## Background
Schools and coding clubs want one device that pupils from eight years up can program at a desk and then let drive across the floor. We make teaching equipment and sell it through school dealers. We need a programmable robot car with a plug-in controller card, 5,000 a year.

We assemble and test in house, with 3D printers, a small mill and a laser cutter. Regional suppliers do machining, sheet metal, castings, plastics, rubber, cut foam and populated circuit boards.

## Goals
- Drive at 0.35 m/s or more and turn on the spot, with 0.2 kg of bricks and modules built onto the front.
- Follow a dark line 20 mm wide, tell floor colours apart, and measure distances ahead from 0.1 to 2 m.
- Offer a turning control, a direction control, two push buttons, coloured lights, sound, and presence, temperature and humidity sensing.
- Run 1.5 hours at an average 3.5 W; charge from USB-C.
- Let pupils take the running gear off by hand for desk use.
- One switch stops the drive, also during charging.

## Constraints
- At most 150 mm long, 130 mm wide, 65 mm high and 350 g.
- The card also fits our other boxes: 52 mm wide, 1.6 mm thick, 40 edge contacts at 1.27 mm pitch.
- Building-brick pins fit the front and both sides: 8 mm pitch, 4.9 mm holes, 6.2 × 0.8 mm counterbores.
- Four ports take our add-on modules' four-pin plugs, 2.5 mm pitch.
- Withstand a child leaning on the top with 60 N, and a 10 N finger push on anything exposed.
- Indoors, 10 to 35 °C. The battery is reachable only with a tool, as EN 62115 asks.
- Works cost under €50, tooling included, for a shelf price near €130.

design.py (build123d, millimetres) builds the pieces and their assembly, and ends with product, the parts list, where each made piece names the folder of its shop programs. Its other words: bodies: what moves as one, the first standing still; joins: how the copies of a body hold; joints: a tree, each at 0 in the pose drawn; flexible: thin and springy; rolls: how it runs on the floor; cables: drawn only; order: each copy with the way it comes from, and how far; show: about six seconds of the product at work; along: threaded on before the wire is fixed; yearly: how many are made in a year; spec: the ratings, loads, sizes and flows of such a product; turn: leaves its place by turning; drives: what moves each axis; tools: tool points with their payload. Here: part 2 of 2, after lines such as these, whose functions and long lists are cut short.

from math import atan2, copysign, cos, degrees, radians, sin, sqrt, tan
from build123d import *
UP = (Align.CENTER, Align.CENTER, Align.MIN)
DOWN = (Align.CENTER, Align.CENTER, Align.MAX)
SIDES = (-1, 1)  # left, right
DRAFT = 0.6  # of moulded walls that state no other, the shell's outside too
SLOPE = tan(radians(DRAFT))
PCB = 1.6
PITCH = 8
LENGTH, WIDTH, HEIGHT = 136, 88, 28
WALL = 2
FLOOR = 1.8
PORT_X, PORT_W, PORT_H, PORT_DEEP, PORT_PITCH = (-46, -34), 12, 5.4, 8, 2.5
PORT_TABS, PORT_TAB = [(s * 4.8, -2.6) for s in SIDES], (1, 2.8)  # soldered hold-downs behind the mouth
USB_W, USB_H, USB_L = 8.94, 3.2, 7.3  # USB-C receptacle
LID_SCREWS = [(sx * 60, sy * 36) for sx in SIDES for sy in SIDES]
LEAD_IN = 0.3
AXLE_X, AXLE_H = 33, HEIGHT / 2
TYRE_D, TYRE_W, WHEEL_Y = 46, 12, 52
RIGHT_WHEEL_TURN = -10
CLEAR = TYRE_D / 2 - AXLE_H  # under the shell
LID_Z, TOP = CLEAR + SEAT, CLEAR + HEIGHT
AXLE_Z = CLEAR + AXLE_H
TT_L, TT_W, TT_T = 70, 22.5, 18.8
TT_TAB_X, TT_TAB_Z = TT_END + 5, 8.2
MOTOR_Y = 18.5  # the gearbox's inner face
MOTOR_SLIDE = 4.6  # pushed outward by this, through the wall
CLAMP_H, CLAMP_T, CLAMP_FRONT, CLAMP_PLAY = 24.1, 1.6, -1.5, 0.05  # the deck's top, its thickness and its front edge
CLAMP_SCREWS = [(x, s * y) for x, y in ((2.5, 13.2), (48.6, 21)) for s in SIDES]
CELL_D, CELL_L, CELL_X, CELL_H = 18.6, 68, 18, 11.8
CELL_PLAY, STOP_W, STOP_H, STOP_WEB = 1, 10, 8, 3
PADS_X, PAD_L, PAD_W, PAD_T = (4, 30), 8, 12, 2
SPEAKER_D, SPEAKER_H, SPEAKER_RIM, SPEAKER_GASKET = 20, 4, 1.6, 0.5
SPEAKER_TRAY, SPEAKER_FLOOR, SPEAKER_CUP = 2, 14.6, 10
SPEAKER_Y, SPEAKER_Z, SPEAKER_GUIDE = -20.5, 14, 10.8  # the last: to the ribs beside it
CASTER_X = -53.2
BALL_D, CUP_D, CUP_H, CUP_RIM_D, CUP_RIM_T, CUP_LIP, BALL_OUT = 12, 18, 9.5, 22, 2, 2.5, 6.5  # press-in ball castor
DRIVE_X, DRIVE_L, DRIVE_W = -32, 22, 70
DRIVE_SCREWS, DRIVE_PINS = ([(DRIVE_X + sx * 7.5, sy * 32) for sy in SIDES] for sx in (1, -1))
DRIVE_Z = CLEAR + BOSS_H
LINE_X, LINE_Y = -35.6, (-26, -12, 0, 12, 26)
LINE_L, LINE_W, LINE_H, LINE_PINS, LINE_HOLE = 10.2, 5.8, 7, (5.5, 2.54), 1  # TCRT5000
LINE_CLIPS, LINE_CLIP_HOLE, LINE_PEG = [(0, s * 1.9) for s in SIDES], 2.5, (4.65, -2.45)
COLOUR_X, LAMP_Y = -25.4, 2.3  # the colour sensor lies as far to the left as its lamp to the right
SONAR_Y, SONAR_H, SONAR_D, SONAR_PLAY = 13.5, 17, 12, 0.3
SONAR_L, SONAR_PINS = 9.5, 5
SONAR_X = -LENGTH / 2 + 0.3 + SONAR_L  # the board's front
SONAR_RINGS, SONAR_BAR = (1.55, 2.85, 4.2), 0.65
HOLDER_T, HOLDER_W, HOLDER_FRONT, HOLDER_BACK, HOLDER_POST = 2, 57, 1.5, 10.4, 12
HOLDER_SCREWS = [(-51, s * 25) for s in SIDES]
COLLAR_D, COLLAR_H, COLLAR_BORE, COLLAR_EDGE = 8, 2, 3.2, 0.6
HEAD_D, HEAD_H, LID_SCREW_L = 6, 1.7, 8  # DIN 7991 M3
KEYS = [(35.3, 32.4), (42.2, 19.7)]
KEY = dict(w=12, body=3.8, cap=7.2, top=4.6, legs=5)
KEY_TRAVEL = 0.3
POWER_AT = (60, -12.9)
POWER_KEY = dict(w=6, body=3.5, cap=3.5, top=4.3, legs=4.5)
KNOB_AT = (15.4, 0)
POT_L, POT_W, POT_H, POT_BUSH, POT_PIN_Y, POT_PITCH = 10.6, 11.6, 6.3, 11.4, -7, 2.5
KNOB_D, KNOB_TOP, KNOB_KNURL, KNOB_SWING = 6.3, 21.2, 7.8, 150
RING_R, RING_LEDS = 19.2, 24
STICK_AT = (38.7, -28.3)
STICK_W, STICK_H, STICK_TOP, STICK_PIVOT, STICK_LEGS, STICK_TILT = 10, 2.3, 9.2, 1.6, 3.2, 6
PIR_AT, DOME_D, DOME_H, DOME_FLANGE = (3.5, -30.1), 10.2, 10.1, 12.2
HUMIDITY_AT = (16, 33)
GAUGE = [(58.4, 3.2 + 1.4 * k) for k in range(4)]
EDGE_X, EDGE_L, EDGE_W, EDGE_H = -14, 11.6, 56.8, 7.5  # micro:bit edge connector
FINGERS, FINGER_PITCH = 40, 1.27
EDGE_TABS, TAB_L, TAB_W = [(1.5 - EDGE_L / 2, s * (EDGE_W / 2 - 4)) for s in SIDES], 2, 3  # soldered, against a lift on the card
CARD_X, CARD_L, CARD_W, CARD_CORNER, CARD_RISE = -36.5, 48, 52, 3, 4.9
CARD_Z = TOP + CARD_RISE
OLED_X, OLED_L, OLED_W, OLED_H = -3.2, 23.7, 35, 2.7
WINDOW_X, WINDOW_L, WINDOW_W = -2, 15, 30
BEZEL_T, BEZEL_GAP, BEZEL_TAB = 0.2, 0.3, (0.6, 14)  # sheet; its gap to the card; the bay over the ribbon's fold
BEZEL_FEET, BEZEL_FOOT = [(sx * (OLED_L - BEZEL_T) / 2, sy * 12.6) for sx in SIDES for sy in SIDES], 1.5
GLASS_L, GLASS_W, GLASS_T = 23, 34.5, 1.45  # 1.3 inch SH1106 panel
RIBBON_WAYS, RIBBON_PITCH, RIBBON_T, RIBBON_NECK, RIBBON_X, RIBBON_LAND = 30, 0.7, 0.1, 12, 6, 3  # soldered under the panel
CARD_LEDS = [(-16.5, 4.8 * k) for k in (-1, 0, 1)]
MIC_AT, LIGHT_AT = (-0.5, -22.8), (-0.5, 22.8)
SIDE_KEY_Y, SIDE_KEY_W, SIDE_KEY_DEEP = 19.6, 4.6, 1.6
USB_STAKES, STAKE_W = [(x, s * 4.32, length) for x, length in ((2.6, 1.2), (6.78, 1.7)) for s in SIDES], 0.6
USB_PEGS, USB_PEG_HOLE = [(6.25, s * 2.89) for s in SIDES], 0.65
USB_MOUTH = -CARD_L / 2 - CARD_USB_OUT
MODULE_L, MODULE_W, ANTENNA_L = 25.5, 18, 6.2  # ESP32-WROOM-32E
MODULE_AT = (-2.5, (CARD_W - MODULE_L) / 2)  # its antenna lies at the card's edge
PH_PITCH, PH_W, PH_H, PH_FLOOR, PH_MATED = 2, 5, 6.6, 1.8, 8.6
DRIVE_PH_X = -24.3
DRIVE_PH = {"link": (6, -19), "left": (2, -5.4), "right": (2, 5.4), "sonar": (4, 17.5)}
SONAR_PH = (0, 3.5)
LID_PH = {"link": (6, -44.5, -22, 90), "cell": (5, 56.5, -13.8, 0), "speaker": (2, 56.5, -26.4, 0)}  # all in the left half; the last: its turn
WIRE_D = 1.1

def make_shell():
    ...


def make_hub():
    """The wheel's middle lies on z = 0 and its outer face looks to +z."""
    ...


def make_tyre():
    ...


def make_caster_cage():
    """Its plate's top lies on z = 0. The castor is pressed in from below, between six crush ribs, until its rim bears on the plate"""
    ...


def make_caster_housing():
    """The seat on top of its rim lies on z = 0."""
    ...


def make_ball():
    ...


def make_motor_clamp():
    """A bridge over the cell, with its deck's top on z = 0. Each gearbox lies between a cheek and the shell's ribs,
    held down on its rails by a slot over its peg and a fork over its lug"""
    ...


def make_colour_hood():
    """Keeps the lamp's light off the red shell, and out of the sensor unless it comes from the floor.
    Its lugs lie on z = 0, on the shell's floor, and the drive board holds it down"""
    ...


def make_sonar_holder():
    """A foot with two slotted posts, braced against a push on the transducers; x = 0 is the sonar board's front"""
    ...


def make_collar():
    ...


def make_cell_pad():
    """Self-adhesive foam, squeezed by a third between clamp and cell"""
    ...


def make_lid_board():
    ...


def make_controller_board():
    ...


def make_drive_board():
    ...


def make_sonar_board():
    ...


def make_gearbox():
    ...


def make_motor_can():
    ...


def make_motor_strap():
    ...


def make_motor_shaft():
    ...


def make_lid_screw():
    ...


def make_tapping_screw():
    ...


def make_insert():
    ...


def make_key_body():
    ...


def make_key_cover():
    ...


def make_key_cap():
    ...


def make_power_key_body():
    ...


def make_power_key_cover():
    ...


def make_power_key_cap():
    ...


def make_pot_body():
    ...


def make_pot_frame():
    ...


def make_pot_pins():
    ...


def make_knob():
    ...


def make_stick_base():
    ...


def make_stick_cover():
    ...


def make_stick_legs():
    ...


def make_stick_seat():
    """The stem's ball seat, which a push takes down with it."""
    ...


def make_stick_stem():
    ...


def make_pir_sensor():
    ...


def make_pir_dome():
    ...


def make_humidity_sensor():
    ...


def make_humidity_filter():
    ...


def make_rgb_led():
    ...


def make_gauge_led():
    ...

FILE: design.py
# ---------------------------------------------------------------- bought: sockets and plugs

def make_edge_contacts():
    """Forks that grip the card's fingers from both sides, with their solder tails, and two hold-down tabs."""
    low, high, tail = CARD_RISE, CARD_RISE + PCB, EDGE_L / 2 + 1.5
    with BuildPart() as contacts:
        with BuildPart(mode=Mode.PRIVATE) as fork:
            with BuildSketch(Plane.XZ):
                Polygon((tail, 0), (tail, 0.2), (4.6, 0.2), (4.6, high + 0.5), (-3.6, high + 0.5), (-3.6, high + 0.2), (-2.6, high - 0.1), (-1.6, high + 0.2), (3.6, high + 0.2),
                        (3.6, low - 0.2), (-1.6, low - 0.2), (-2.6, low + 0.1), (-3.6, low - 0.2), (-3.6, low - 0.5), (4.2, low - 0.5), (4.2, 0), align=None)
            extrude(amount=0.2, both=True)
        with GridLocations(0, FINGER_PITCH, 1, FINGERS):
            add(fork.part)
        with Locations(EDGE_TABS):
            Box(TAB_L, TAB_W, 0.3, align=UP)
            Box(0.3, TAB_W, 3.5, align=UP)
    return contacts.part


def make_edge_socket():
    card_end = CARD_X + CARD_L / 2 - EDGE_X
    with BuildPart() as socket:
        with Locations((0, 0, EDGE_H)):
            Box(EDGE_L, EDGE_W, EDGE_H - 1, align=DOWN)
        with Locations([(EDGE_L / 2 - 0.7, s * (EDGE_W / 2 - 1)) for s in SIDES]):
            Box(1.4, 2, 1, align=UP)  # feet
        with Locations([(x, y, 0.3) for x, y in EDGE_TABS]):
            Box(TAB_L, TAB_W, 0.7, align=UP)
            Box(0.3, TAB_W, 3.2, align=UP, mode=Mode.SUBTRACT)
        with Locations((card_end, 0, CARD_RISE + PCB / 2)):
            Box(EDGE_L, CARD_W + 0.3, PCB + 0.2, align=(Align.MAX, Align.CENTER, Align.CENTER), mode=Mode.SUBTRACT)
        with BuildSketch(Plane.XZ):  # room for the contacts
            Polygon((4.6, 0), (4.6, EDGE_H - 0.5), (-3.8, EDGE_H - 0.5), (-3.8, CARD_RISE - 0.5), (4.2, CARD_RISE - 0.5), (4.2, 0), align=None)
        extrude(amount=FINGERS * FINGER_PITCH / 2, both=True, mode=Mode.SUBTRACT)
    return socket.part


def port_tabs():
    """Two angles, keyed into the housing's side walls and soldered to the lid"""
    width, length = PORT_TAB
    with BuildPart() as tabs:
        for x, y in PORT_TABS:
            with Locations((copysign(abs(x) + 0.25, x), y)):
                Box(width + 0.5, length, 0.25, align=UP)
            with Locations((copysign(PORT_W / 2 - 0.3, x), y)):
                Box(0.2, length, PORT_H / 2, align=UP)
    return tabs.part


def make_port():
    """Side-entry socket; its mouth lies on y = 0 and looks to +y."""
    with BuildPart() as port:
        Box(PORT_W, PORT_DEEP, PORT_H, align=(Align.CENTER, Align.MAX, Align.MIN))
        with Locations((0, 0, 0.4)):
            Box(PORT_W - 1.2, PORT_DEEP - 1.5, PORT_H - 0.8, align=(Align.CENTER, Align.MAX, Align.MIN), mode=Mode.SUBTRACT)
        add(port_tabs(), mode=Mode.SUBTRACT)
    return port.part


def make_port_pins():
    with BuildPart() as pins:
        with GridLocations(PORT_PITCH, 0, 4, 1):
            with Locations((0, -1, PORT_H / 2 + 0.2)):
                Box(0.64, PORT_DEEP - 2.5, 0.64, align=(Align.CENTER, Align.MAX, Align.CENTER))
            with Locations((0, -PORT_DEEP)):
                Box(0.64, 0.5, PORT_H / 2, align=(Align.CENTER, Align.MAX, Align.MIN))
                Box(0.64, 2.2, 0.3, align=(Align.CENTER, Align.MAX, Align.MIN))
        add(port_tabs())
    return pins.part


def usb_shell():
    """Its mouth lies on x = 0 and looks to +x."""
    with BuildPart() as socket:
        with BuildSketch(Plane.YZ):
            with Locations((0, USB_H / 2)):
                RectangleRounded(USB_W, USB_H, 1.2)
        extrude(amount=-USB_L)
        with BuildSketch(Plane.YZ):
            with Locations((0, USB_H / 2)):
                RectangleRounded(USB_W - 0.6, USB_H - 0.6, 0.9)
        extrude(amount=1 - USB_L, mode=Mode.SUBTRACT)
        with Locations((-1, 0, USB_H / 2)):
            Box(USB_L - 1.5, 6.7, 0.7, align=(Align.MAX, Align.CENTER, Align.CENTER))  # tongue
    return socket.part


def make_charging_socket():
    return usb_shell()


def make_usb_socket():
    with BuildPart() as socket:
        add(usb_shell())
        for x, y, length in USB_STAKES:
            with Locations((-x, y, -1)):
                Box(length - 0.4, 0.28, USB_H / 2 + 1, align=UP)
        with Locations([(-x, y) for x, y in USB_PEGS]):
            Cylinder(0.25, 0.8, align=DOWN)
    return socket.part


def ph_socket(ways):
    """JST PH top-entry socket, its row along y, with the slot for the plug's key."""
    with BuildPart() as socket:
        Box(PH_W, PH_PITCH * ways + 4, PH_H, align=UP)
        with Locations((0, 0, PH_FLOOR)):
            Box(PH_W - 1.6, PH_PITCH * ways + 1, PH_H, align=UP, mode=Mode.SUBTRACT)
            with Locations((PH_W / 2 - 0.6, 0)):
                Box(1, 1.6, PH_H, align=UP, mode=Mode.SUBTRACT)
    return socket.part


def ph_plug(ways):
    with BuildPart() as plug:
        with Locations((0, 0, PH_MATED)):
            Box(PH_W - 1.56, PH_PITCH * ways + 1.04, PH_MATED - PH_FLOOR, align=DOWN)
            Box(PH_W - 0.5, PH_PITCH * ways + 1.8, 0.9, align=DOWN)  # grip
            with Locations((PH_W / 2 - 0.7, 0)):
                Box(0.7, 1.3, PH_MATED - PH_FLOOR, align=DOWN)  # key
            with GridLocations(0, PH_PITCH, 1, ways):
                Box(1.5, 1.4, 2, align=DOWN, mode=Mode.SUBTRACT)
    return plug.part


# ---------------------------------------------------------------- bought: parts of the controller card

def make_display_frame():
    """A bezel of thin sheet, slit at its corners, that stands on four soldered feet."""
    with BuildPart() as frame:
        for wall, mode in ((0, Mode.ADD), (BEZEL_T, Mode.SUBTRACT)):
            with BuildSketch(Plane.XY.offset(BEZEL_GAP)):
                Rectangle(OLED_L - 2 * wall, OLED_W - 2 * wall)
                with Locations((OLED_L / 2 - wall, 0)):
                    Rectangle(2 * BEZEL_TAB[0], BEZEL_TAB[1] - 2 * wall)
            extrude(amount=OLED_H - BEZEL_GAP - wall, mode=mode)
        with GridLocations(OLED_L, OLED_W, 2, 2):
            Box(2 * BEZEL_T + 0.1, 2 * BEZEL_T + 0.1, OLED_H - BEZEL_T, align=UP, mode=Mode.SUBTRACT)
        with Locations(BEZEL_FEET):
            Box(BEZEL_T, BEZEL_FOOT, BEZEL_GAP, align=UP)
        with BuildSketch(Plane.XY.offset(OLED_H)):
            with Locations((WINDOW_X, 0)):
                RectangleRounded(WINDOW_L, WINDOW_W, 0.6)
        extrude(amount=-BEZEL_T, mode=Mode.SUBTRACT)
    return frame.part


def make_display_glass():
    with BuildPart() as glass:
        with Locations((0, 0, OLED_H - BEZEL_T)):
            Box(GLASS_L, GLASS_W, GLASS_T, align=DOWN)
    return glass.part


def make_display_ribbon():
    """Soldered with a hot bar while the panel lies open, then folded under it"""
    r = (OLED_H - BEZEL_T - GLASS_T) / 2 + RIBBON_T
    with BuildPart() as ribbon:
        with BuildSketch(Plane.XZ):
            with Locations((GLASS_L / 2, r)):
                Circle(r)
                Circle(r - RIBBON_T, mode=Mode.SUBTRACT)
                Rectangle(r, 2 * r, align=(Align.MAX, Align.CENTER), mode=Mode.SUBTRACT)
            with Locations((RIBBON_X, 0)):
                Rectangle(GLASS_L / 2 - RIBBON_X, RIBBON_T, align=(Align.MIN, Align.MIN))
        extrude(amount=RIBBON_NECK / 2, both=True)
        with Locations((RIBBON_X + 1, 0)):
            Box(RIBBON_LAND + 2, (RIBBON_WAYS + 1) * RIBBON_PITCH, RIBBON_T, align=UP)
    return ribbon.part


def make_card_led():
    with BuildPart() as led:
        Box(2.2, 2.6, 1.1, align=UP)
        with GridLocations(1.3, 2.8, 2, 2):
            Box(0.5, 0.6, 0.5, align=UP)
    return led.part


def make_microphone():
    with BuildPart() as can:
        Cylinder(2, 1.3, align=UP)
        fillet(can.edges().group_by(Axis.Z)[-1], 0.2)
    return can.part


def make_microphone_cloth():
    with BuildPart() as cloth:
        with Locations((0, 0, 1.3)):
            Cylinder(1.7, 0.15, align=UP)
    return cloth.part


def make_light_sensor():
    with BuildPart() as sensor:
        Box(1.25, 2.8, 0.3, align=UP)
        Box(1.25, 1.5, 0.8, align=UP)
    return sensor.part


def make_side_key_body():
    """Sunk in a notch of the card's edge; x = 0 is that edge and z = 0 the card's underside."""
    with BuildPart() as body:
        Box(SIDE_KEY_DEEP, SIDE_KEY_W, PCB, align=(Align.MIN, Align.CENTER, Align.MIN))
        Box(4, SIDE_KEY_W + 2, 0.9, align=(Align.MIN, Align.CENTER, Align.MAX))
        with Locations((0, 0, PCB / 2)):
            Box(2, 2.7, 1.3, mode=Mode.SUBTRACT)
    return body.part


def make_side_key_plunger():
    with BuildPart() as plunger:
        with Locations((0.8, 0, PCB / 2)):
            Box(2, 2.6, 1.2, align=(Align.MAX, Align.CENTER, Align.CENTER))
        fillet(plunger.edges().filter_by(Axis.Z).group_by(Axis.X)[0], 0.3)
    return plunger.part


def make_radio_module():
    """Its antenna lies at +y"""
    with BuildPart() as module:
        Box(MODULE_W, MODULE_L, 0.8, align=DOWN)
        with Locations((0, -2.9, -0.8)):
            Box(15.8, 17.6, 2.3, align=DOWN)
    return module.part


# ---------------------------------------------------------------- bought: sensors, speaker and cell

def make_transducer_can():
    """Its back lies on z = 0; the grille is three rings on staggered bars."""
    r, bar = SONAR_D / 2, SONAR_BAR
    radii = (0, *SONAR_RINGS, r - 0.4)
    with BuildPart() as can:
        Cylinder(r, SONAR_L, align=UP)
        fillet(can.edges().group_by(Axis.Z)[-1], LEAD_IN)
        with Locations((0, 0, 1)):
            Cylinder(r - 0.5, SONAR_L, align=UP, mode=Mode.SUBTRACT)
        with BuildSketch(Plane.XY.offset(SONAR_L)):
            for ring in reversed(SONAR_RINGS):
                Circle(ring + bar / 2)
                Circle(ring - bar / 2, mode=Mode.SUBTRACT)
            Circle(0.45)
            for r0, r1, count, start in zip(radii, radii[1:], (3, 3, 3, 6), (30, 90, 30, 30)):
                with PolarLocations((r0 + r1) / 2, count, start_angle=start):
                    Rectangle(r1 - r0, bar - 0.05)
        extrude(amount=-0.4)
        with Locations([(0, s * SONAR_PINS / 2) for s in SIDES]):
            Cylinder(0.35, PCB + 1.2, align=DOWN)
    return can.part


def make_transducer_element():
    with BuildPart() as element:
        with Locations((0, 0, 1)):
            Cylinder(SONAR_D / 2 - 0.5, SONAR_L - 1.8, align=UP)
        with Locations((0, 0, SONAR_L - 0.8)):
            Cone(0.8, SONAR_D / 2 - 0.9, 2.5, align=DOWN, mode=Mode.SUBTRACT)
    return element.part


def make_line_sensor():
    """It hangs under z = 0"""
    with BuildPart() as sensor:
        Box(LINE_L, LINE_W, LINE_H - 1.4, align=DOWN)
        Box(1.6, LINE_W, LINE_H, align=DOWN)  # screen between emitter and receiver
        with GridLocations(LINE_PINS[0], 0, 2, 1):
            Cylinder(1.5, LINE_H - 0.1, align=DOWN)
        with GridLocations(*LINE_PINS, 2, 2):
            Box(0.5, 0.5, PCB + 1, align=UP)
        with Locations(LINE_CLIPS):
            Box(1.5, 1.5, PCB + 0.8, align=UP)
        with Locations(LINE_PEG):
            Cylinder(0.4, 1.4, align=UP)
    return sensor.part


def make_colour_lamp():
    with BuildPart() as led:
        Box(2, 1.25, 0.3, align=UP)
        Box(1.4, 1.25, 0.8, align=UP)
    return led.part


def make_speaker_basket():
    a, b, g = SPEAKER_D / 2 - SPEAKER_RIM - 0.8, SPEAKER_FLOOR / 2, -SPEAKER_GASKET
    with BuildPart() as basket:
        with BuildSketch(Plane.XZ):
            Polygon((0, -SPEAKER_TRAY), (b, -SPEAKER_TRAY), (a, g), (SPEAKER_D / 2, g), (SPEAKER_D / 2, g - 0.5), (a + 0.5, g - 0.5), (b + 0.4, -SPEAKER_TRAY - 0.5), (0, -SPEAKER_TRAY - 0.5), align=None)
        revolve(axis=Axis.Z)
        with PolarLocations((SPEAKER_CUP + SPEAKER_FLOOR) / 4, 6):
            Hole(0.8)
        with Locations((0, 0, -SPEAKER_H)):
            Cylinder(SPEAKER_CUP / 2, SPEAKER_H - SPEAKER_TRAY, align=UP)
        with Locations((0, -(SPEAKER_CUP + SPEAKER_FLOOR) / 4, -SPEAKER_TRAY - 0.5)):
            Box(3.8, 1.7, 0.7, align=DOWN)  # terminals
    return basket.part


def make_speaker_cone():
    a, g = SPEAKER_D / 2 - SPEAKER_RIM, -SPEAKER_GASKET
    line = [(a, g), (a - 1.2, g), (3.6, g - 0.9), (2, g - 0.3), (0, g - 0.1)]
    with BuildPart() as cone:
        with BuildSketch(Plane.XZ):
            Polygon(*line, *[(r, z + 0.2) for r, z in reversed(line)], align=None)
        revolve(axis=Axis.Z)
    return cone.part


def make_speaker_gasket():
    with BuildPart() as gasket:
        Cylinder(SPEAKER_D / 2, SPEAKER_GASKET, align=DOWN)
        Hole(SPEAKER_D / 2 - SPEAKER_RIM)
    return gasket.part


def make_cell():
    """An 18650 with its protection board, in one sleeve"""
    with BuildPart() as cell:
        Cylinder(CELL_D / 2, CELL_L)
        fillet(cell.edges().filter_by(GeomType.CIRCLE), 0.8)
    return cell.part


# ---------------------------------------------------------------- places

def on_lid(x, y, turn=0):
    return Location((x, y, TOP), (0, 0, turn))


def under_lid(x, y, turn=0):
    return Location((x, y, LID_Z), (0, 0, turn)) * Rot(180, 0, 0)


def on_card(x, y):
    return Location((CARD_X + x, y, CARD_Z + PCB))


def on_axle(side, y):
    """+z looks outward on that side, y from the middle."""
    return Location((AXLE_X, side * y, AXLE_Z), (-90 * side, 0, 0))


RING = [(KNOB_AT[0] + RING_R * cos(radians(a)), KNOB_AT[1] + RING_R * sin(radians(a)), a) for a in range(0, 360, 360 // RING_LEDS)]
WHEEL_TURNS = {-1: Rot(0, 0, 0), 1: Rot(0, 0, RIGHT_WHEEL_TURN)}
MOTORS = [on_axle(s, MOTOR_Y) for s in SIDES]
PORTS = [under_lid(x, s * WIDTH / 2, 90 + 90 * s) for s in SIDES for x in PORT_X]
SONAR_BOARD = Location(Plane((SONAR_X, 0, CLEAR + SONAR_H), (0, 1, 0), (1, 0, 0)))
TRANSDUCERS = [SONAR_BOARD * Pos(s * SONAR_Y, 0) * Rot(0, 180, 0) for s in SIDES]
SPEAKER = Location((LENGTH / 2 - WALL - (HEIGHT - SPEAKER_Z) * SLOPE, SPEAKER_Y, CLEAR + SPEAKER_Z), (0, 90 + DRAFT, 0))
SIDE_KEYS = [Location((CARD_X - CARD_L / 2, s * SIDE_KEY_Y, CARD_Z)) for s in SIDES]
ON_DRIVE = {name: Location((DRIVE_PH_X, y, DRIVE_Z + PCB)) for name, (_, y) in DRIVE_PH.items()}
UNDER_LID = {name: under_lid(*at) for name, (_, *at) in LID_PH.items()}
PH2 = [ON_DRIVE["left"], ON_DRIVE["right"], UNDER_LID["speaker"]]
PH4 = [ON_DRIVE["sonar"], SONAR_BOARD * Pos(*SONAR_PH, PCB) * Rot(0, 0, 90)]
PH6 = [ON_DRIVE["link"], UNDER_LID["link"]]

if __name__ == "__main__":
    hub, tyre, collar, pad = make_hub(), make_tyre(), make_collar(), make_cell_pad()
    gearbox, can, strap, shaft = make_gearbox(), make_motor_can(), make_motor_strap(), make_motor_shaft()
    lid_screw, insert, tapping = make_lid_screw(), make_insert(), make_tapping_screw()
    body, cover, cap = make_key_body(), make_key_cover(), make_key_cap()
    rgb, gauge, port, port_pins = make_rgb_led(), make_gauge_led(), make_port(), make_port_pins()
    card_led, side_key, plunger = make_card_led(), make_side_key_body(), make_side_key_plunger()
    transducer, element, line_sensor = make_transducer_can(), make_transducer_element(), make_line_sensor()
    sockets, plugs = {n: ph_socket(n) for n in (2, 4, 5, 6)}, {n: ph_plug(n) for n in (2, 4, 5, 6)}
    assembly = Compound(children=[
        Location((0, 0, CLEAR)) * make_shell(),  # Shell-1
        *[Location((x, y, LID_Z)) * insert for x, y in LID_SCREWS],  # Insert
        *[motor * gearbox for motor in MOTORS],  # Gearbox
        *[motor * Pos(0, 0, TT_T / 2) * can for motor in MOTORS],  # Motor
        *[motor * strap for motor in MOTORS],  # Motor strap
        *[motor * WHEEL_TURNS[s] * shaft for motor, s in zip(MOTORS, SIDES)],  # Output shaft
        Location((0, 0, CLEAR + CLAMP_H)) * make_motor_clamp(),  # Motor clamp-1
        *[Location((x, y, DRIVE_Z + CLAMP_T)) * tapping for x, y in CLAMP_SCREWS],  # Tapping screw
        *[Location((x, y, DRIVE_Z + PCB)) * tapping for x, y in DRIVE_SCREWS],  # Tapping screw
        *[Location((x, y, DRIVE_Z + HOLDER_T)) * tapping for x, y in HOLDER_SCREWS],  # Tapping screw
        *[on_axle(s, WHEEL_Y) * WHEEL_TURNS[s] * hub for s in SIDES],  # Hub
        *[Location((AXLE_X, s * WHEEL_Y, AXLE_Z), (90, 0, 0)) * tyre for s in SIDES],  # Tyre
        Location((CASTER_X, 0, CLEAR)) * make_caster_cage(),  # Caster cage-1
        Location((CASTER_X, 0, BALL_OUT)) * make_caster_housing(),  # Caster housing-1
        Location((CASTER_X, 0, BALL_D / 2)) * make_ball(),  # Caster ball-1
        Location((CELL_X, 0, CLEAR + CELL_H), (0, 90, 0)) * make_cell(),  # Battery-1
        *[Location((x, 0, CLEAR + CLAMP_H - CLAMP_T - PAD_T)) * pad for x in PADS_X],  # Cell pad
        SPEAKER * make_speaker_basket(),  # Speaker basket-1
        SPEAKER * make_speaker_cone(),  # Speaker cone-1
        SPEAKER * make_speaker_gasket(),  # Speaker gasket-1
        Location((DRIVE_X, 0, DRIVE_Z)) * make_drive_board(),  # Drive board-1
        *[Location((LINE_X, y, DRIVE_Z)) * line_sensor for y in LINE_Y],  # Line sensor
        Location((COLOUR_X, LAMP_Y, DRIVE_Z), (180, 0, 0)) * make_colour_lamp(),  # Colour lamp-1
        Location((COLOUR_X, 0, CLEAR + FLOOR)) * make_colour_hood(),  # Colour hood-1
        Location((SONAR_X, 0, DRIVE_Z)) * make_sonar_holder(),  # Sonar holder-1
        SONAR_BOARD * make_sonar_board(),  # Sonar board-1
        *[place * transducer for place in TRANSDUCERS],  # Transducer can
        *[place * element for place in TRANSDUCERS],  # Transducer element
        Location((0, 0, LID_Z)) * make_lid_board(),  # Lid board-1
        *[on_lid(x, y) * collar for x, y in LID_SCREWS],  # Collar
        *[Location((x, y, TOP + COLLAR_H)) * lid_screw for x, y in LID_SCREWS],  # Lid screw
        *[on_lid(*at) * body for at in KEYS],  # Key body
        *[on_lid(*at) * cover for at in KEYS],  # Key cover
        *[on_lid(*at) * cap for at in KEYS],  # Key cap
        on_lid(*POWER_AT) * make_power_key_body(),  # Power key body-1
        on_lid(*POWER_AT) * make_power_key_cover(),  # Power key cover-1
        on_lid(*POWER_AT) * make_power_key_cap(),  # Power key cap-1
        on_lid(*KNOB_AT) * make_pot_body(),  # Potentiometer body-1
        on_lid(*KNOB_AT) * make_pot_frame(),  # Potentiometer frame-1
        on_lid(*KNOB_AT) * make_pot_pins(),  # Potentiometer pins-1
        on_lid(*KNOB_AT) * make_knob(),  # Knob-1
        on_lid(*STICK_AT) * make_stick_base(),  # Stick base-1
        on_lid(*STICK_AT) * make_stick_cover(),  # Stick cover-1
        on_lid(*STICK_AT) * make_stick_legs(),  # Stick legs-1
        on_lid(*STICK_AT) * make_stick_seat(),  # Stick seat-1
        on_lid(*STICK_AT) * make_stick_stem(),  # Stick stem-1
        on_lid(*PIR_AT) * make_pir_sensor(),  # Infrared sensor-1
        on_lid(*PIR_AT) * make_pir_dome(),  # Infrared dome-1
        on_lid(*HUMIDITY_AT) * make_humidity_sensor(),  # Humidity sensor-1
        on_lid(*HUMIDITY_AT) * make_humidity_filter(),  # Humidity filter-1
        *[on_lid(*at) * rgb for at in RING],  # Ring LED
        *[on_lid(*at) * gauge for at in GAUGE],  # Gauge LED
        on_lid(EDGE_X, 0) * make_edge_socket(),  # Edge socket-1
        on_lid(EDGE_X, 0) * make_edge_contacts(),  # Edge contacts-1
        *[place * port for place in PORTS],  # Port
        *[place * port_pins for place in PORTS],  # Port pins
        under_lid(LENGTH / 2, 0) * make_charging_socket(),  # Charging socket-1
        Location((CARD_X, 0, CARD_Z)) * make_controller_board(),  # Controller board-1
        Location((CARD_X + USB_MOUTH, 0, CARD_Z), (0, 180, 0)) * make_usb_socket(),  # USB socket-1
        on_card(OLED_X, 0) * make_display_frame(),  # Display frame-1
        on_card(OLED_X, 0) * make_display_glass(),  # Display glass-1
        on_card(OLED_X, 0) * make_display_ribbon(),  # Display ribbon-1
        *[on_card(*at) * card_led for at in CARD_LEDS],  # Card LED
        on_card(*MIC_AT) * make_microphone(),  # Microphone-1
        on_card(*MIC_AT) * make_microphone_cloth(),  # Microphone cloth-1
        on_card(*LIGHT_AT) * make_light_sensor(),  # Light sensor-1
        *[place * side_key for place in SIDE_KEYS],  # Side key body
        *[place * plunger for place in SIDE_KEYS],  # Side key plunger
        Location((CARD_X + MODULE_AT[0], MODULE_AT[1], CARD_Z)) * make_radio_module(),  # Radio module-1
        *[place * sockets[2] for place in PH2],  # Socket 2-way
        *[place * plugs[2] for place in PH2],  # Plug 2-way
        UNDER_LID["cell"] * sockets[5],  # Socket 5-way-1
        UNDER_LID["cell"] * plugs[5],  # Plug 5-way-1
        *[place * sockets[4] for place in PH4],  # Socket 4-way
        *[place * plugs[4] for place in PH4],  # Plug 4-way
        *[place * sockets[6] for place in PH6],  # Socket 6-way
        *[place * plugs[6] for place in PH6],  # Plug 6-way
    ])


# ---------------------------------------------------------------- the product

def copies(name, count, first=1):
    return [f"{name}-{k}" for k in range(first, first + count)]


def unit(name, parts):
    """The pieces of one bought unit: material, finish and grams of each."""
    return {piece: {"bought": name, "material": material, "finish": finish, "grams": grams} for piece, (material, finish, grams) in parts.items()}


def lead(colours, *way):
    """Wires side by side. Each point of the way: its middle, its direction and the step from wire to wire."""
    return [{"d": WIRE_D, "finish": f"{colour} pvc",
             "through": [["frame", [round(p + (k - (len(colours) - 1) / 2) * s, 2) for p, s in zip(at, step)], list(along)] for at, along, step in way]}
            for k, colour in enumerate(colours)]


def put(*names, way=(0, 0, 1), travel=15):
    return {"put": list(names), "from": list(way), "travel": travel}


RISE, FALL, AHEAD, ASTERN, LEFT, RIGHT = (0, 0, 1), (0, 0, -1), (-1, 0, 0), (1, 0, 0), (0, -1, 0), (0, 1, 0)
WIRE_STEP, WIRE_BEND = WIRE_D + 0.1, 4
ROW, FILE, FLAT, STACK, ONE = (0, PH_PITCH, 0), (PH_PITCH, 0, 0), (WIRE_STEP, 0, 0), (0, 0, WIRE_STEP), (0, 0, 0)
DRIVE_PLUG_Z, LID_PLUG_Z = DRIVE_Z + PCB + PH_MATED, LID_Z - PH_MATED
ARCH_Z = DRIVE_PLUG_Z + WIRE_BEND  # the top of the leads that leave the drive board


def motor_leads(side):
    """One wire to the near tab, and one round the motor's end to the far tab."""
    y, tab_x, mid = DRIVE_PH["left" if side < 0 else "right"][1], AXLE_X + TT_TAB_X, MOTOR_Y + TT_T / 2
    near, far, out = side * (mid - TT_TAB_Z - 0.7), side * (mid + TT_TAB_Z + 0.7), (0, side, 0)
    return (lead(["red"], ((DRIVE_PH_X, y - side, DRIVE_PLUG_Z), RISE, ONE), ((-19.5, side * 10.5, ARCH_Z + 1), (0.6, side, 0), ONE), ((tab_x, near, AXLE_Z + 1.1), FALL, ONE))
            + lead(["black"], ((DRIVE_PH_X, y + side, DRIVE_PLUG_Z), RISE, ONE), ((-22, side * 10.8, ARCH_Z), (0.3, side, 0), ONE), ((-21.5, side * 31, ARCH_Z), out, ONE),
                   ((tab_x, far, AXLE_Z + 1.1), FALL, ONE)))


def sonar_lead():
    y = DRIVE_PH["sonar"][1]
    return lead(["red", "yellow", "white", "black"], ((DRIVE_PH_X, y, DRIVE_PLUG_Z), RISE, ROW), ((DRIVE_PH_X - WIRE_BEND, y, ARCH_Z), AHEAD, ROW),
                ((-39, y / 2, ARCH_Z - 0.5), (-0.4, -1, 0), (-WIRE_STEP, 0.5, 0)), ((SONAR_X + PCB + PH_MATED, 0, CLEAR + SONAR_H + SONAR_PH[1]), AHEAD, ROW))


def link_lead():
    """Its slack lies in a fold over the drive board."""
    (_, x, y, _), fold_x, fold_y, low = LID_PH["link"], -34.8, -2, ARCH_Z - 2 * WIRE_BEND
    return lead(["red", "red", "white", "yellow", "black", "black"], ((DRIVE_PH_X, DRIVE_PH["link"][1], DRIVE_PLUG_Z), RISE, ROW),
                ((DRIVE_PH_X - WIRE_BEND, DRIVE_PH["link"][1], ARCH_Z), AHEAD, ROW), ((fold_x, -9, ARCH_Z), RIGHT, (WIRE_STEP, -0.6, 0)), ((fold_x, fold_y, ARCH_Z), RIGHT, FLAT),
                ((fold_x, fold_y + WIRE_BEND, ARCH_Z - WIRE_BEND), FALL, FLAT), ((fold_x, fold_y, low), LEFT, FLAT), ((x + 1, y + WIRE_BEND + 1, low), (-0.4, -1, 0), FILE),
                ((x, y, LID_PLUG_Z), RISE, FILE))


def cell_lead():
    """Its slack lies in a fold behind the cell."""
    (_, x, y, _), fold_y, low, flat = LID_PH["cell"], 25, CLEAR + STOP_H + 2.5, (-WIRE_STEP, 0, 0)
    high = low + 2 * WIRE_BEND
    return lead(["red", "red", "white", "black", "black"], ((CELL_X + CELL_L / 2, 0, high), ASTERN, (0, WIRE_STEP, 0)), ((x + 1.5, 6, high), RIGHT, flat), ((x + 0.5, fold_y, high), RIGHT, flat),
                ((x + 0.5, fold_y + WIRE_BEND, low + WIRE_BEND), FALL, flat), ((x + 0.5, fold_y, low), LEFT, flat), ((x, y + 7, low), LEFT, (-WIRE_STEP, PH_PITCH, 0)),
                ((x, y, LID_PLUG_Z), RISE, ROW))


def speaker_lead():
    """Its slack lies in a loop over the floor."""
    (_, x, y, _), loop_y, low = LID_PH["speaker"], -14, CLEAR + FLOOR + 2
    return lead(["red", "black"], ((62.6, SPEAKER_Y - 6.2, AXLE_Z), AHEAD, (0, 0, 2)), ((58.4, -23, AXLE_Z - 2.8), (0, 1, -1), (0, 0.9, 0.9)), ((x + 4.6, loop_y, low + 1), (0, 1, -0.4), STACK),
                ((x + 0.6, loop_y + WIRE_BEND, low), AHEAD, STACK), ((x - 3.4, loop_y, low), LEFT, STACK), ((x - 1.5, y + 3, low + 3), (0.3, -1, 1), (0, 0.9, 0.9)), ((x, y, LID_PLUG_Z), RISE, ROW))


def wheel_group(k, side):
    return {"group": f"wheel {k}", "steps": [{"put": [f"Hub-{k}"]}, put(f"Tyre-{k}", way=(0, side, 0))]}


def press_key(name, at, axis, travel):
    return {"name": name, "type": "slide", "on": "frame", "moves": name, "at": list(at), "axis": list(axis), "range": [0, travel]}


TT = "TT gear motor 1:48, 3-6 V, 200 rpm, shaft on one side"
LID_PARTS = [*copies("Key body", 2), "Power key body-1", "Potentiometer frame-1", "Potentiometer pins-1", "Stick legs-1", "Infrared sensor-1", "Humidity sensor-1", *copies("Ring LED", RING_LEDS),
             *copies("Gauge LED", 4), "Edge contacts-1", *copies("Port pins", 4), "Charging socket-1", "Socket 2-way-3", "Socket 5-way-1", "Socket 6-way-2"]
DRIVE_PARTS = [*copies("Line sensor", 5), "Colour lamp-1", *copies("Socket 2-way", 2), "Socket 4-way-1", "Socket 6-way-1"]
SONAR_PARTS = [*copies("Transducer can", 2), "Socket 4-way-2"]
CARD_PARTS = ["USB socket-1", "Display frame-1", "Display ribbon-1", *copies("Card LED", 3), "Microphone-1", "Light sensor-1", *copies("Side key body", 2), "Radio module-1"]
PLUGS = [(f"Plug {n}-way-{k}", f"Socket {n}-way-{k}") for n, count in ((2, 3), (4, 2), (5, 1), (6, 2)) for k in range(1, count + 1)]

product = {
    "name": "Programmable educational robot car",
    "yearly": 5000,
    "pieces": {
        "Shell": {"folder": "shell", "material": "ABS", "finish": "#cf2a2a plastic"},
        "Hub": {"folder": "hub", "material": "ABS", "finish": "#d2d2d2 plastic"},
        "Tyre": {"folder": "tyre", "material": "TPE", "finish": "black rubber"},
        "Caster cage": {"folder": "caster_cage", "material": "acetal (POM)", "finish": "black plastic"},
        "Sonar holder": {"folder": "sonar_holder", "material": "ABS", "finish": "black plastic"},
        "Motor clamp": {"folder": "motor_clamp", "material": "ABS", "finish": "black plastic"},
        "Colour hood": {"folder": "colour_hood", "material": "ABS", "finish": "black plastic"},
        "Collar": {"folder": "collar", "material": "aluminium 6061-T6", "finish": "#cf2a2a anodised aluminium"},
        "Cell pad": {"folder": "cell_pad", "material": "foam", "finish": "black foam"},
        "Lid board": {"folder": "lid_board", "material": "FR4", "finish": "#262626 plastic"},
        "Controller board": {"folder": "controller_board", "material": "FR4", "finish": "#303030 plastic"},
        "Drive board": {"folder": "drive_board", "material": "FR4", "finish": "#262626 plastic"},
        "Sonar board": {"folder": "sonar_board", "material": "FR4", "finish": "#262626 plastic"},
        "Lid screw": {"bought": "countersunk socket screw DIN 7991 M3x8", "material": "steel", "finish": "nickel", "grams": 0.5,
                      "threads": [{"male": True, "d": 3, "pitch": 0.5, "from": [0, 0, -HEAD_H], "to": [0, 0, -LID_SCREW_L]}]},
        "Insert": {"bought": "INSERT M3x4"},
        "Tapping screw": {"bought": "TAPPING 2.2x6.5"},
        **unit("ball castor 12, press-in 18, steel ball, 8 kg", {"Caster housing": ("zinc steel", "zinc steel", 15.8), "Caster ball": ("bearing steel", "steel", 7.1)}),
        **unit(TT, {"Gearbox": ("abs", "yellow plastic", 11), "Motor": ("zinc steel", "zinc steel", 17), "Output shaft": ("nylon", "white plastic", 0.8)}),
        "Motor strap": {"bought": TT, "material": "pc", "finish": "clear", "grams": 0.4, "flexible": True},
        **unit("lithium-ion battery pack 1 x 18650, 3.7 V 2.2 Ah, 4.4 A, with protection board, thermistor and lead", {"Battery": ("steel", "blue plastic", 47)}),
        **unit("small loudspeaker 20 x 4, 8 ohm, 1 W, with adhesive gasket",
               {"Speaker basket": ("zinc steel", "zinc steel", 2.4), "Speaker cone": ("polyester film", "black", 0.08), "Speaker gasket": ("grey board", "grey", 0.05)}),
        **unit("ultrasonic transducer 12 mm, 40 kHz", {"Transducer can": ("aluminium", "#b4b4b4 aluminium", 0.8), "Transducer element": ("pbt", "black plastic", 0.7)}),
        **unit("reflective infrared sensor TCRT5000", {"Line sensor": ("pc", "black plastic", 0.4)}),
        **unit("RGB LED WS2812C-2020, 5 V, 5 mA a colour", {"Ring LED": ("epoxy", "#f4f1da plastic", 0.01)}),
        **unit("white chip LED 2 x 1.25, 3 V 20 mA", {"Colour lamp": ("epoxy", "#f4f1da plastic", 0.01)}),
        **unit("chip LED 2.1 x 0.9, yellow, 2 V 20 mA", {"Gauge LED": ("epoxy", "#e9e6b8 plastic", 0.003)}),
        **unit("tactile switch 12 x 12 x 4.6, surface mount, 2.6 N", {"Key body": ("pa6", "black plastic", 0.65), "Key cover": ("stainless steel", "nickel", 0.2), "Key cap": ("pom", "#2c2c2c plastic", 0.1)}),
        **unit("tactile switch 6 mm square, short terminals, 1.6 N",
               {"Power key body": ("pa6", "black plastic", 0.15), "Power key cover": ("stainless steel", "nickel", 0.05), "Power key cap": ("pom", "#2c2c2c plastic", 0.03)}),
        **unit("PCB potentiometer 9 mm, 10k linear, knurled shaft, 300 degrees",
               {"Potentiometer body": ("pbt", "black plastic", 1), "Potentiometer frame": ("steel", "nickel", 1), "Potentiometer pins": ("brass", "tin", 0.07), "Knob": ("pom", "black plastic", 0.7)}),
        **unit("five-way navigation switch 10 x 10 x 9, surface mount, 2 N",
               {"Stick base": ("pa6", "black plastic", 0.25), "Stick cover": ("stainless steel", "nickel", 0.25), "Stick legs": ("brass", "tin", 0.03),
                "Stick seat": ("pom", "#3a3a3a plastic", 0.04), "Stick stem": ("pom", "#3a3a3a plastic", 0.08)}),
        **unit("passive infrared sensor AS312, 3.3 V, with Fresnel dome", {"Infrared sensor": ("steel", "nickel", 0.8), "Infrared dome": ("hdpe", "#232323 plastic", 0.25)}),
        **unit("temperature and humidity sensor SHT30 with filter cap, 3.3 V", {"Humidity sensor": ("epoxy", "white plastic", 0.02), "Humidity filter": ("ptfe", "#303030 plastic", 0.002)}),
        **unit("card edge connector 40-way, 1.27 pitch, right angle", {"Edge socket": ("pa6", "#d9302f plastic", 4.5)}),
        "Edge contacts": {"bought": "card edge connector 40-way, 1.27 pitch, right angle", "material": "phosphor bronze", "finish": "gold", "grams": 1.2, "flexible": True},
        **unit("wire-to-board connector 4-way, 2.5 pitch, side entry, 3 A", {"Port": ("pa6", "black plastic", 0.3), "Port pins": ("brass", "tin", 0.15)}),
        **unit("USB-C receptacle USB4135, power only, surface mount, 5 V 3 A", {"Charging socket": ("stainless steel", "#8c8c8c stainless steel", 0.6)}),
        **unit("USB-C receptacle TYPE-C-31-M-12, 16 pins, four stakes, 5 V 3 A", {"USB socket": ("stainless steel", "#8c8c8c stainless steel", 0.6)}),
        **unit("OLED display 1.3 inch SH1106, 128 x 64, 3.3 V, 30-way ribbon, in its frame",
               {"Display frame": ("nickel silver", "nickel", 1.1), "Display glass": ("glass", "#1c1c1c plastic", 2.6), "Display ribbon": ("polyimide and copper", "#b87a2a plastic", 0.05)}),
        **unit("RGB LED 2427, addressable, black case, 3.3 V", {"Card LED": ("epoxy", "black plastic", 0.02)}),
        **unit("electret microphone 4 mm, reflow type, -42 dB", {"Microphone": ("aluminium", "aluminium", 0.05), "Microphone cloth": ("polyester cloth", "black", 0.001)}),
        **unit("ambient light phototransistor, chip", {"Light sensor": ("epoxy", "#d9d2a8 plastic", 0.005)}),
        **unit("tactile switch, side push, edge mount, 1.6 N", {"Side key body": ("pa6", "#303030 plastic", 0.06), "Side key plunger": ("pa6", "#303030 plastic", 0.01)}),
        **unit("ESP32-WROOM-32E processor and radio module, 3.3 V", {"Radio module": ("epoxy board", "nickel", 2.5)}),
        **{f"Socket {n}-way": {"bought": f"JST PH socket {n}-way, top entry, 2 A", "material": "pa6", "finish": "#efe9d8 plastic", "grams": 0.1 * n + 0.1} for n in (2, 4, 5, 6)},
        **{f"Plug {n}-way": {"bought": f"JST PH plug {n}-way, crimped, 2 A", "material": "pa6", "finish": "white plastic", "grams": 0.06 * n} for n in (2, 4, 5, 6)},
    },
    "bodies": {
        "frame": ["Shell-1"],
        "left wheel": ["Output shaft-1", "Hub-1", "Tyre-1"],
        "right wheel": ["Output shaft-2", "Hub-2", "Tyre-2"],
        "caster": ["Caster ball-1"],
        "knob": ["Knob-1"],
        "stick push": ["Stick seat-1"],
        "stick": ["Stick stem-1"],
        "key P11": ["Key cap-1"],
        "key P5": ["Key cap-2"],
        "power key": ["Power key cap-1"],
        "key A": ["Side key plunger-1"],
        "key B": ["Side key plunger-2"],
    },
    "joins": [
        *[[name, "Shell-1", "press"] for name in copies("Insert", 4)],  # knurled and melted in
        *[[f"Hub-{k}", f"Output shaft-{k}", "press"] for k in (1, 2)],  # pushed on by hand: the flats drive, the crush ribs hold
        *[[f"Tyre-{k}", f"Hub-{k}", "press"] for k in (1, 2)],  # stretched over the rim's ridge
        ["Caster cage-1", "Shell-1", "snap"],
        ["Caster housing-1", "Caster cage-1", "press"],
        ["Speaker gasket-1", "Shell-1", "glue"],  # gasket and pads are self-adhesive
        *[[name, "Motor clamp-1", "glue"] for name in copies("Cell pad", len(PADS_X))],
        *[[name, board, "solder"] for board, parts in (("Lid board-1", LID_PARTS), ("Drive board-1", DRIVE_PARTS), ("Sonar board-1", SONAR_PARTS), ("Controller board-1", CARD_PARTS)) for name in parts],
        ["Edge contacts-1", "Controller board-1", "clamp"],  # the contacts' spring alone; the card pulls out by hand
        *[[plug, socket, "press"] for plug, socket in PLUGS],  # held by their contacts and friction lock
    ],
    "joints": [
        *[{"name": name, "type": "hinge", "on": "frame", "moves": name, "at": [AXLE_X, s * WHEEL_Y, AXLE_Z], "axis": [0, -1, 0]} for name, s in (("left wheel", -1), ("right wheel", 1))],
        {"name": "caster", "type": "hinge", "on": "frame", "moves": "caster", "at": [CASTER_X, 0, BALL_D / 2], "axis": [0, -1, 0]},
        {"name": "knob", "type": "hinge", "on": "frame", "moves": "knob", "at": [*KNOB_AT, TOP + POT_BUSH], "axis": [0, 0, -1], "range": [-KNOB_SWING, KNOB_SWING]},
        press_key("stick push", (*STICK_AT, TOP + STICK_H), FALL, 0.2),
        # The stem tilts four ways, and its turn is only play
        {"name": "stick", "type": "ball", "on": "stick push", "moves": "stick", "at": [*STICK_AT, TOP + STICK_PIVOT], "axis": [0, 0, 1],
         "range": {"tilt": [-STICK_TILT, STICK_TILT], "lean": [-STICK_TILT, STICK_TILT], "turn": [-3, 3]}},
        *[press_key(name, (*at, TOP + KEY["top"]), FALL, KEY_TRAVEL) for name, at in zip(("key P11", "key P5"), KEYS)],
        press_key("power key", (*POWER_AT, TOP + POWER_KEY["top"]), FALL, KEY_TRAVEL),
        *[press_key(name, place.position + (0, 0, PCB / 2), ASTERN, 0.2) for name, place in zip(("key A", "key B"), SIDE_KEYS)],
    ],
    # 1:48, with 5 V left at the motor behind bridge and fuse: 167 rpm unloaded (0.40 m/s), 0.067 N m at stall, a quarter of that lasting
    "drives": [{"joint": name, "by": [f"Gearbox-{k}", f"Output shaft-{k}"], "rated": 0.017, "peak": 0.067, "speed": 1000} for k, name in ((1, "left wheel"), (2, "right wheel"))],
    "rolls": {"along": [-1, 0, 0], "wheels": [["left wheel", "Tyre-1"], ["right wheel", "Tyre-2"], ["caster", "Caster ball-1"]]},
    "tools": [{"on": "Shell-1", "at": [-LENGTH / 2, 0, CLEAR + 1.5 * PITCH], "payload_kg": 0.2}],
    # Rails: cell 3.7 V, by the 5-way lead to the lid (plus and minus on two 2 A contacts each, thermistor): 1 A in a usual run, 4 A with every load on, 6 A while both motors start.
    #   USB-C 5 V, 2.5 A at most: the TP4056 charger (0.8 A, from 0 to 45 C; a broken thermistor wire stops it) and, through a fuse and a switch, the 5 V rail. It never feeds the motors.
    #   5 V 3 A from a TPS61022, or 4.6 V from the inlet; the power key's flip-flop switches both. Ring 0.4 A, amplifier 0.3 A, servo port 0.75 A and the 3.3 V converter 0.25 A.
    #   5.7 V 2 A for the drive board alone, from an MT3608 behind a switch that only the 5 V rail closes. So the power key cuts the drives, on charge too.
    #   3.3 V 2 A from the lid's TLV62569, through an ideal diode: controller card, controls and, behind a 0.5 A resettable fuse, the ports. 3.3 V 0.15 A from the drive board's regulator: helper, floor sensors, sonar.
    #   The card's own regulator feeds it from its USB-C socket while it is programmed; the ideal diode keeps that off the other rails.
    # Motors, 0.85 A each at stall: DRV8833 on the drive board, chopping at 1 A, with a 0.35 A resettable fuse and a 2-way lead each. It sleeps until the helper wakes it. No brakes, no encoders.
    # Drive board: 6-way link from the lid (5.7 V and ground twice each, I2C). Line and colour sensors are soldered to it; the line emitters sleep with the DRV8833.
    # Transducers: sonar board, by the 4-way lead (3.3 V, ground, trigger, echo). Speaker: PAM8302 on the lid, 2-way lead.
    # Keys, stick, knob, ring, infrared and humidity sensors: lid copper and the edge connector.
    "cables": [*motor_leads(-1), *motor_leads(1), *sonar_lead(), *link_lead(), *cell_lead(), *speaker_lead()],
    "order": [
        {"put": ["Shell-1"]},
        put(*copies("Insert", 4)),
        {"group": "sonar", "steps": [
            {"put": ["Sonar board-1"]},
            put("Socket 4-way-2", way=ASTERN),
            *[put(f"Transducer can-{k}", f"Transducer element-{k}", way=AHEAD) for k in (1, 2)],
            put("Plug 4-way-2", way=ASTERN),
            put("Sonar holder-1", way=FALL, travel=20)]},
        {"put": ["@sonar"], "path": [[2.4, 0, 0], [0, 0, 30]]},
        put(*copies("Tapping screw", 2, 7), travel=30),
        put("Colour hood-1", travel=30),
        {"group": "drive board", "steps": [
            {"put": ["Drive board-1"]},
            put(*DRIVE_PARTS[6:]),
            put(*DRIVE_PARTS[:6], way=FALL)]},
        put("@drive board", travel=35),
        put(*copies("Tapping screw", 2, 5), travel=30),
        *[{"put": [f"Gearbox-{k}", f"Motor-{k}", f"Motor strap-{k}", f"Output shaft-{k}"], "path": [[0, -s * MOTOR_SLIDE, 0], [0, 0, 35]]} for k, s in zip((1, 2), SIDES)],
        {"put": ["Speaker basket-1", "Speaker cone-1", "Speaker gasket-1"], "path": [[-3, 0, 0], [0, 0, 30]]},
        put("Plug 2-way-1", "Plug 2-way-2", "Plug 4-way-1", "Plug 6-way-1", travel=20),
        put("Battery-1", travel=30),
        {"group": "clamp", "steps": [{"put": ["Motor clamp-1"]}, put(*copies("Cell pad", len(PADS_X)), way=FALL, travel=25)]},
        put("@clamp", travel=30),
        put(*copies("Tapping screw", 4), travel=30),
        {"group": "lid", "steps": [
            {"put": ["Lid board-1"]},
            put("Charging socket-1", "Socket 2-way-3", "Socket 5-way-1", "Socket 6-way-2", way=FALL),
            *[put(f"Port-{k}", f"Port pins-{k}", way=FALL) for k in range(1, 5)],
            put(*copies("Ring LED", RING_LEDS), *copies("Gauge LED", 4)),
            put("Humidity sensor-1", "Humidity filter-1"),
            put("Edge socket-1", "Edge contacts-1"),
            *[put(f"Key body-{k}", f"Key cover-{k}", f"Key cap-{k}") for k in (1, 2)],
            put("Power key body-1", "Power key cover-1", "Power key cap-1"),
            put("Stick base-1", "Stick cover-1", "Stick legs-1", "Stick seat-1", "Stick stem-1"),
            put("Potentiometer body-1", "Potentiometer frame-1", "Potentiometer pins-1", "Knob-1"),
            put("Infrared sensor-1", "Infrared dome-1"),
            # These plugs go in while the lid stands on its left edge at the shell's rim, the cell's last; their leads fold back as it closes
            put("Plug 6-way-2", "Plug 2-way-3", "Plug 5-way-1", way=FALL)]},
        put("@lid"),
        put(*copies("Collar", 4)),
        put(*copies("Lid screw", 4)),
        {"group": "controller", "steps": [
            {"put": ["Controller board-1"]},
            put("Radio module-1", "USB socket-1", way=FALL),
            *[put(f"Side key body-{k}", f"Side key plunger-{k}", way=FALL) for k in (1, 2)],
            put(*copies("Card LED", 3), "Light sensor-1"),
            put("Microphone-1", "Microphone cloth-1"),
            put("Display ribbon-1", "Display glass-1", "Display frame-1")]},
        {"put": ["@controller"], "path": [[-9, 0, 0], [0, 0, 20]]},
        *[step for k, s in zip((1, 2), SIDES) for step in (wheel_group(k, s), put(f"@wheel {k}", way=(0, s, 0)))],
        {"group": "caster", "steps": [{"put": ["Caster cage-1"]}, put("Caster housing-1", "Caster ball-1", way=FALL)]},
        put("@caster", way=FALL),
    ],
    "show": [
        {"move": {"power key": KEY_TRAVEL}, "seconds": 0.3},
        {"move": {"power key": 0}, "light": True, "seconds": 0.3},
        {"move": {"knob": 120, "stick.tilt": STICK_TILT, "key P5": KEY_TRAVEL}, "seconds": 1},
        {"move": {"roll": 220, "stick.tilt": 0, "key P5": 0}, "seconds": 2},
        {"move": {"knob": -120, "stick.lean": STICK_TILT, "key P11": KEY_TRAVEL}, "seconds": 1},
        {"move": {"roll": 0, "stick.lean": 0, "key P11": 0}, "seconds": 1.6},
    ],
    "spec": {"size": [LENGTH, 2 * WHEEL_Y + TYRE_W, TOP + KNOB_TOP], "grams": 310, "volts": 3.7, "watts": 3.5, "run_hours": 1.5},
}
